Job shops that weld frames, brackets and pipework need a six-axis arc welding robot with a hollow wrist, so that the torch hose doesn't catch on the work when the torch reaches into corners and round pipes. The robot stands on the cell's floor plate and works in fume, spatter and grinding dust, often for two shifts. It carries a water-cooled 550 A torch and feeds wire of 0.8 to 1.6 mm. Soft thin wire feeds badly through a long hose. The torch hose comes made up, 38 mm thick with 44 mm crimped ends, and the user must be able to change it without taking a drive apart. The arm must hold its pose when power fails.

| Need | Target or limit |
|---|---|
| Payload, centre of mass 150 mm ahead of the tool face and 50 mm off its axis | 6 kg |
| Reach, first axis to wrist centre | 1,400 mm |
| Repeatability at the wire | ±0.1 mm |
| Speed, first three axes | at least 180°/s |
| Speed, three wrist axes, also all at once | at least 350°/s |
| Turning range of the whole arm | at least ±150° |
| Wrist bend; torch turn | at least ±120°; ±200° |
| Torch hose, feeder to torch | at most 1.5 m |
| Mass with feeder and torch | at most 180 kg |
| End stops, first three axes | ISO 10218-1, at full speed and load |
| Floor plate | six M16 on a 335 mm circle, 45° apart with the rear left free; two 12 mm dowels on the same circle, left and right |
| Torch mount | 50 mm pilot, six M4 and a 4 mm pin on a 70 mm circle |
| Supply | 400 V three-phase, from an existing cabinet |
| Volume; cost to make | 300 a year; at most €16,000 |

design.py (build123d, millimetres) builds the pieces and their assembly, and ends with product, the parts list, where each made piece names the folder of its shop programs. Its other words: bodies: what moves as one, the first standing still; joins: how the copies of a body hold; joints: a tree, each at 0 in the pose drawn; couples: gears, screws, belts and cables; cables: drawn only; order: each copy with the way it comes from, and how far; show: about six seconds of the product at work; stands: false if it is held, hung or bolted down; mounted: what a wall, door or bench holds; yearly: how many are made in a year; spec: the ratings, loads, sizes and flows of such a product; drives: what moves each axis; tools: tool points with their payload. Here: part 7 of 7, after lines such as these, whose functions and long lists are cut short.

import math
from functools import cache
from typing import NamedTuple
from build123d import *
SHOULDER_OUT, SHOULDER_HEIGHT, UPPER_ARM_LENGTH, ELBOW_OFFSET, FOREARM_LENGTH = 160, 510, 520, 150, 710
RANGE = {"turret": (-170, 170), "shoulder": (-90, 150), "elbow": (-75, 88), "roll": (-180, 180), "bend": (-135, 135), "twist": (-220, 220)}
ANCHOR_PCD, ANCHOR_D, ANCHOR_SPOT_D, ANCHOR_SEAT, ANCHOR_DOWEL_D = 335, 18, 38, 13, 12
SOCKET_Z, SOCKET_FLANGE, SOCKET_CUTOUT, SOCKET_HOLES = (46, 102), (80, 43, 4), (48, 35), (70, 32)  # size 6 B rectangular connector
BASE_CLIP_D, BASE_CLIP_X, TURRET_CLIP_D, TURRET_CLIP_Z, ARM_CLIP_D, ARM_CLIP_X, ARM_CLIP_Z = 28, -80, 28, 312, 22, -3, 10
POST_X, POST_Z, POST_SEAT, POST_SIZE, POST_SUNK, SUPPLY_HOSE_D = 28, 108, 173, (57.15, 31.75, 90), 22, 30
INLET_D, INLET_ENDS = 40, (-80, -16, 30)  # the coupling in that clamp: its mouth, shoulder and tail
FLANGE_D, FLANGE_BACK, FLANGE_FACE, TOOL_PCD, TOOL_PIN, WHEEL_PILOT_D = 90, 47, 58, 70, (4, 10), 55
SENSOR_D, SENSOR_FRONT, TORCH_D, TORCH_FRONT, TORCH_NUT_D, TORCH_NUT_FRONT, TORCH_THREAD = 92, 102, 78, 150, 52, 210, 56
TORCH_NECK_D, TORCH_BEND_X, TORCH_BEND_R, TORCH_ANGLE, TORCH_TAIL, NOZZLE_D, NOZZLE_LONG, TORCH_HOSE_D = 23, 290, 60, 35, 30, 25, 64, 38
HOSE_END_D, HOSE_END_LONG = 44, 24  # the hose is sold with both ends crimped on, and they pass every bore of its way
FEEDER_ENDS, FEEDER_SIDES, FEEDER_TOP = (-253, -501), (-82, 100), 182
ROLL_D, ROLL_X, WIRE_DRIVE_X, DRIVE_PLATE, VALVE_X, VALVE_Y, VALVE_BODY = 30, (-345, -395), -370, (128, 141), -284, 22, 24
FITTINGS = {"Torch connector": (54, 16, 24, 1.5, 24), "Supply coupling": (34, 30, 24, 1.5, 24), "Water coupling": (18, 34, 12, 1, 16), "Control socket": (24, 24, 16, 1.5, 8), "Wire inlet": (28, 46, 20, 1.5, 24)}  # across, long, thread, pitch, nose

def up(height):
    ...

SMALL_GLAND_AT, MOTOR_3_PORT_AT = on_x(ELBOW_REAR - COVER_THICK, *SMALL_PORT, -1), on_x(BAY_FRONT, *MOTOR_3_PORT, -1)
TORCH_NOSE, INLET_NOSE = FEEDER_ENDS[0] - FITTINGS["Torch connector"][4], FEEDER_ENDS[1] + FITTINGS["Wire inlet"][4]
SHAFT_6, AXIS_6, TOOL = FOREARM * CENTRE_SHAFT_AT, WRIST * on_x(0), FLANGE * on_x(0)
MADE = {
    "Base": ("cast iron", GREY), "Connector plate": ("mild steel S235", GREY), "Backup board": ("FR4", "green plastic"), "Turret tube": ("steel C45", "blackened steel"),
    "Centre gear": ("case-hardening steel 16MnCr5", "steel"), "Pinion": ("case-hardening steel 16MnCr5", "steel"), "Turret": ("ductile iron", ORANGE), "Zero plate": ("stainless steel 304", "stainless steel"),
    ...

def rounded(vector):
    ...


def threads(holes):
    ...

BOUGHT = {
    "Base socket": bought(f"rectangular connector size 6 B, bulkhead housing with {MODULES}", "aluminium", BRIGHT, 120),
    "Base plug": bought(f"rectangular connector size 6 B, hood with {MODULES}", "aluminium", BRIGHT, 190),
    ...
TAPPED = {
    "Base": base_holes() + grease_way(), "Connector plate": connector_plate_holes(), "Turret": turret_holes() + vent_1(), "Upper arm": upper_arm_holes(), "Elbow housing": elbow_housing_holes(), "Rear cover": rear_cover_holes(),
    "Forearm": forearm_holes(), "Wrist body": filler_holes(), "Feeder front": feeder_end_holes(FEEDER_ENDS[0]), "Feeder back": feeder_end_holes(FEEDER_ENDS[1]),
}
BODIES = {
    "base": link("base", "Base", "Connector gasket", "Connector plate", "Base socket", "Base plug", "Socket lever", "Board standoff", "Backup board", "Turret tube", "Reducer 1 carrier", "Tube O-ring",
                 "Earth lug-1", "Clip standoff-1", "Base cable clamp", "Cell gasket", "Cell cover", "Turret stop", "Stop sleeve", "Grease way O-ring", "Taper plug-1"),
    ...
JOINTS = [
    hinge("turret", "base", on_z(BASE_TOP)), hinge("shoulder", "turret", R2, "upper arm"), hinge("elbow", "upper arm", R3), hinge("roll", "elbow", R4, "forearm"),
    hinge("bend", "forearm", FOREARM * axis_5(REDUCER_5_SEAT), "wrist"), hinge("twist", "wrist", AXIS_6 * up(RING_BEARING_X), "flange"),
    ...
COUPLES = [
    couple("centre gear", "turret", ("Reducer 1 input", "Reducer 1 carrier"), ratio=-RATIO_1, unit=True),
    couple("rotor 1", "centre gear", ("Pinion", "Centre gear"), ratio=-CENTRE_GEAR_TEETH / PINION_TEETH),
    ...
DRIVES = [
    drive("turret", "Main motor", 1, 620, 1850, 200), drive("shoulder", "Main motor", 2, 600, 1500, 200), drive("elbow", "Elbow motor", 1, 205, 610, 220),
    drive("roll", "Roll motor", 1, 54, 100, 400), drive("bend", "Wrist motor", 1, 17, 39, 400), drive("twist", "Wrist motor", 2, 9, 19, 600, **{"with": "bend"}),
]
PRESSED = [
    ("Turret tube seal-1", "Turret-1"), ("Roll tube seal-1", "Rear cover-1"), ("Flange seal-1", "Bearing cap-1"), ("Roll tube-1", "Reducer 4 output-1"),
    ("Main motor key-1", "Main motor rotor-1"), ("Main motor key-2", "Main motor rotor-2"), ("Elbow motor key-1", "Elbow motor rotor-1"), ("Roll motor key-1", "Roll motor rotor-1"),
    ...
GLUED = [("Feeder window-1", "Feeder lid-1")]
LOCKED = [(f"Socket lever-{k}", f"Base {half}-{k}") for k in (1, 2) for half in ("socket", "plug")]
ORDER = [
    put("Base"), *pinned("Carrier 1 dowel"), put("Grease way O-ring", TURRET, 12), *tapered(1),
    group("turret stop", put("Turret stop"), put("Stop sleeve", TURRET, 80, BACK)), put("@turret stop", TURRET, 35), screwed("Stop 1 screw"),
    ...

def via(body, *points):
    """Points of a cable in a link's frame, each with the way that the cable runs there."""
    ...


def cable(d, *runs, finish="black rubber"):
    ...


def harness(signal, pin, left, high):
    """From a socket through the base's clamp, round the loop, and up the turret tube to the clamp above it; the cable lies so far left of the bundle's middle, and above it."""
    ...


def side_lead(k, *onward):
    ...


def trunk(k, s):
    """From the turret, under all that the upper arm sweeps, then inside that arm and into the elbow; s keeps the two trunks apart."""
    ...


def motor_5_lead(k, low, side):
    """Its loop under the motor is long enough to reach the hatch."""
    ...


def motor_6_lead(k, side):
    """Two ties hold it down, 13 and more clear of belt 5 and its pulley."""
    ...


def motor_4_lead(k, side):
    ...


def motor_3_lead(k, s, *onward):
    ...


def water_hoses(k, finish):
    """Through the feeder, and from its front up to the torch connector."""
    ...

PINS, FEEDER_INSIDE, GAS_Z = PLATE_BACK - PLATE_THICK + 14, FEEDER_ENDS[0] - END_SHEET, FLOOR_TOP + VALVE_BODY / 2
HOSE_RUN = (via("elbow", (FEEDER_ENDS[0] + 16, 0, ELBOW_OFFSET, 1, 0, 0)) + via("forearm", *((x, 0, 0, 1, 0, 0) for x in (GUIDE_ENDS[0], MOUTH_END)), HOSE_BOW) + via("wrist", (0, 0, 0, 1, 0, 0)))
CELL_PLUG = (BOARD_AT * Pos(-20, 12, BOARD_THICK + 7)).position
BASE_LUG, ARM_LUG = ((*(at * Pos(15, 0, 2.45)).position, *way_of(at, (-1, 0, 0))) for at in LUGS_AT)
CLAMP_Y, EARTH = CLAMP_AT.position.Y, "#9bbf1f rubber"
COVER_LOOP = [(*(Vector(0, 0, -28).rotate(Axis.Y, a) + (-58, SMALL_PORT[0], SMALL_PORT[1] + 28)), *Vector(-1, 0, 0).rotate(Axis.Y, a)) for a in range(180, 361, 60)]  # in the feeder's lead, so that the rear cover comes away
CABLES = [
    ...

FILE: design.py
    cable(9, harness(False, -14, 0, 2.8), via("turret", (44, -46, 368, 1, -0.7, 0.3), (104, -100, 384, 0.5, -1, 0.3), (131, -132, 431, 0.34, 0, 0.94))),
    cable(6, harness(True, -4, -6.2, 7.3), via("turret", (42, -40, 380, 0.7, -0.8, 0.4), (84, -120, 398, 0.5, -1, 0), (120, -162, 406, 0.7, -0.4, 0.7), (133, -167, 435, 0.34, 0, 0.94))),
    cable(4, via("base", (*CELL_PLUG, 0, -1, 0), (30, 70, 80, 0, -1, 0), (0, 42, 84, -1, 0, 0), (-50, 70, 90, -1, 0, 0), (-130, 24, 102, -1, -0.3, 0), (PINS, 16, SOCKET_Z[1], -1, 0, 0))),
    cable(4, via("base", (PINS, 21, 34, 1, 0, 0), (-120, 24, 40, 1, 0, 0.3), (-80, 14, 88, 0.3, -0.3, 1), BASE_LUG), finish=EARTH),
    cable(12, harness(False, 0, 0, -7.9), trunk(0, -4.5)),
    cable(9, harness(True, -15, -9.1, -2.4), trunk(1, 6)),
    cable(3, via("upper arm", (-4, 136, ARM_CLIP_Z + 6, 0, 0, 1), (-13, 134, 26, -1, -0.2, 0), (-22, 130, 16, 0, -0.3, -1), ARM_LUG), finish=EARTH),
    motor_3_lead(3, 2.4, (-26, -86, 70, 0.6, -1, 0.3), (-4, -118, 61, 0.5, -0.6, -0.7)),
    motor_3_lead(2, -3, (-45, -66, 26, 0, -0.2, -1), (-38, -88, -34, 0.3, -0.6, -1), (-8, -135, -50, 0.3, -1, 0)),
    motor_4_lead(0, 1), motor_4_lead(1, -1),
    motor_6_lead(0, 1), motor_6_lead(1, -1), motor_5_lead(2, -34, -1), motor_5_lead(3, -40, 1),
    side_lead(4, (-95, -14, 104, 0, -1, 0.2), (-91, -46, 134, 0.25, -0.5, 1), *COVER_LOOP, *((*(SMALL_GLAND_AT * up(z)).position, -1, 0, 0) for z in (-6, 22)), (-182, 4, 88, -0.2, 1, -0.3), (-229, 60, 76, -1, 0, 0)),
    cable(6, via("elbow", (FEEDER_INSIDE, 60, 76, -1, 0, 0), (WIRE_DRIVE_X + 50, 54, 90, -1, 0, 0))),
    cable(3, via("elbow", (FEEDER_INSIDE, 57, 72, -1, 0, 0), (VALVE_X, VALVE_Y + 14, 72, 0, -1, 0))),
    cable(3, via("elbow", (FEEDER_INSIDE, 57, 80, -1, 0, 0), (-273, 52, 93, 0, -0.6, 1), (-268, 8, ELBOW_OFFSET - 9, 0, -0.7, 0.7))),
    cable(5, via("elbow", *((TORCH_NOSE + 7, y, ELBOW_OFFSET, 0, -1, 0) for y in (56, 12))), finish="copper"),
    cable(6, via("elbow", (TORCH_NOSE, 68, ELBOW_OFFSET, -1, 0, 0), (-299, 70, 126, 0, 0, -1), (-292, 74, 72, 0.1, 0, -1), (VALVE_X, VALVE_Y + VALVE_BODY, GAS_Z, 0, -1, 0))),
    cable(6, via("elbow", (VALVE_X, VALVE_Y - VALVE_BODY, GAS_Z, 0, -1, 0), (-281, -21, 67, 0, 0, 1), (TORCH_NOSE + 6, 0, ELBOW_OFFSET - 12, 0, 0.2, 1))),
    *water_hoses(0, "red rubber"), *water_hoses(1, "blue rubber"),
    cable(SUPPLY_HOSE_D, via("upper arm", (POST_X, CLAMP_Y, POST_Z + INLET_ENDS[2], 0, 0, 1), (-40, CLAMP_Y - 8, 380, -0.45, 0, 1)),
          via("elbow", (-122, 262, 50, 0, 0, 1), (-128, 163, ELBOW_OFFSET, 0, -1, 0), (FEEDER_ENDS[0] + 30, 68, ELBOW_OFFSET, -1, 0, 0))),
    cable(TORCH_HOSE_D, HOSE_RUN, via("flange", (SENSOR_FRONT - 12, 0, 0, 1, 0, 0))),
    cable(3, HOSE_RUN, via("flange", (FLANGE_FACE - 19, 0, 0, 1, 0, 0), (FLANGE_FACE + 4, HOSE_END_D / 2 + 1, 0, 0, 1, 0))),
    cable(1, via("elbow", *((x, 0, ELBOW_OFFSET, 1, 0, 0) for x in (FEEDER_ENDS[1] - FITTINGS["Wire inlet"][1], FEEDER_ENDS[0]))), finish="copper"),  # the welding wire, from its inlet through the rolls
]

product = {
    "name": "Six-axis arc welding robot with a hollow wrist",
    "yearly": 300,
    "pieces": {**{name: {"folder": name.lower().replace(" ", "_"), "material": material, "finish": finish, **({"threads": threads(TAPPED[name])} if name in TAPPED else {})} for name, (material, finish) in MADE.items()}, **BOUGHT},
    "bodies": BODIES,
    "joins": [[a, b, "press"] for a, b in PRESSED] + [[a, b, "glue"] for a, b in GLUED] + [[a, b, "clamp"] for a, b in (*LOCKED, ("Hose clamp-2", "Supply inlet-1"))],
    "joints": JOINTS,
    "couples": COUPLES,
    "drives": DRIVES,
    "tools": [{"on": "Tool flange-1", "at": rounded((TOOL * up(FLANGE_FACE)).position), "payload_kg": 6}],
    "cables": CABLES,
    "order": ORDER,
    "show": [
        {"move": {"turret": -22, "shoulder": -22, "elbow": 6, "roll": 30, "bend": -24, "twist": -225}, "seconds": 1.4},
        {"move": {"shoulder": 10, "elbow": 8, "roll": 22, "bend": -12}, "seconds": 0.9},
        {"move": {"turret": 20, "roll": -22, "twist": -135}, "seconds": 2.4, "steady": True},
        {"move": {"shoulder": -14, "elbow": -6, "bend": -40}, "seconds": 0.7},
        {"move": dict.fromkeys(RANGE, 0), "seconds": 1},
    ],
    "stands": False,
    "mounted": ["Base-1"],
    "spec": {"grams": 162000, "volts": 400, "mates": [["Tool flange-1", f"PCD {TOOL_PCD}"], ["Base-1", f"PCD {ANCHOR_PCD}"]]},  # the mass is an estimate: 150 kg for the arm, 12 kg for feeder and torch
}
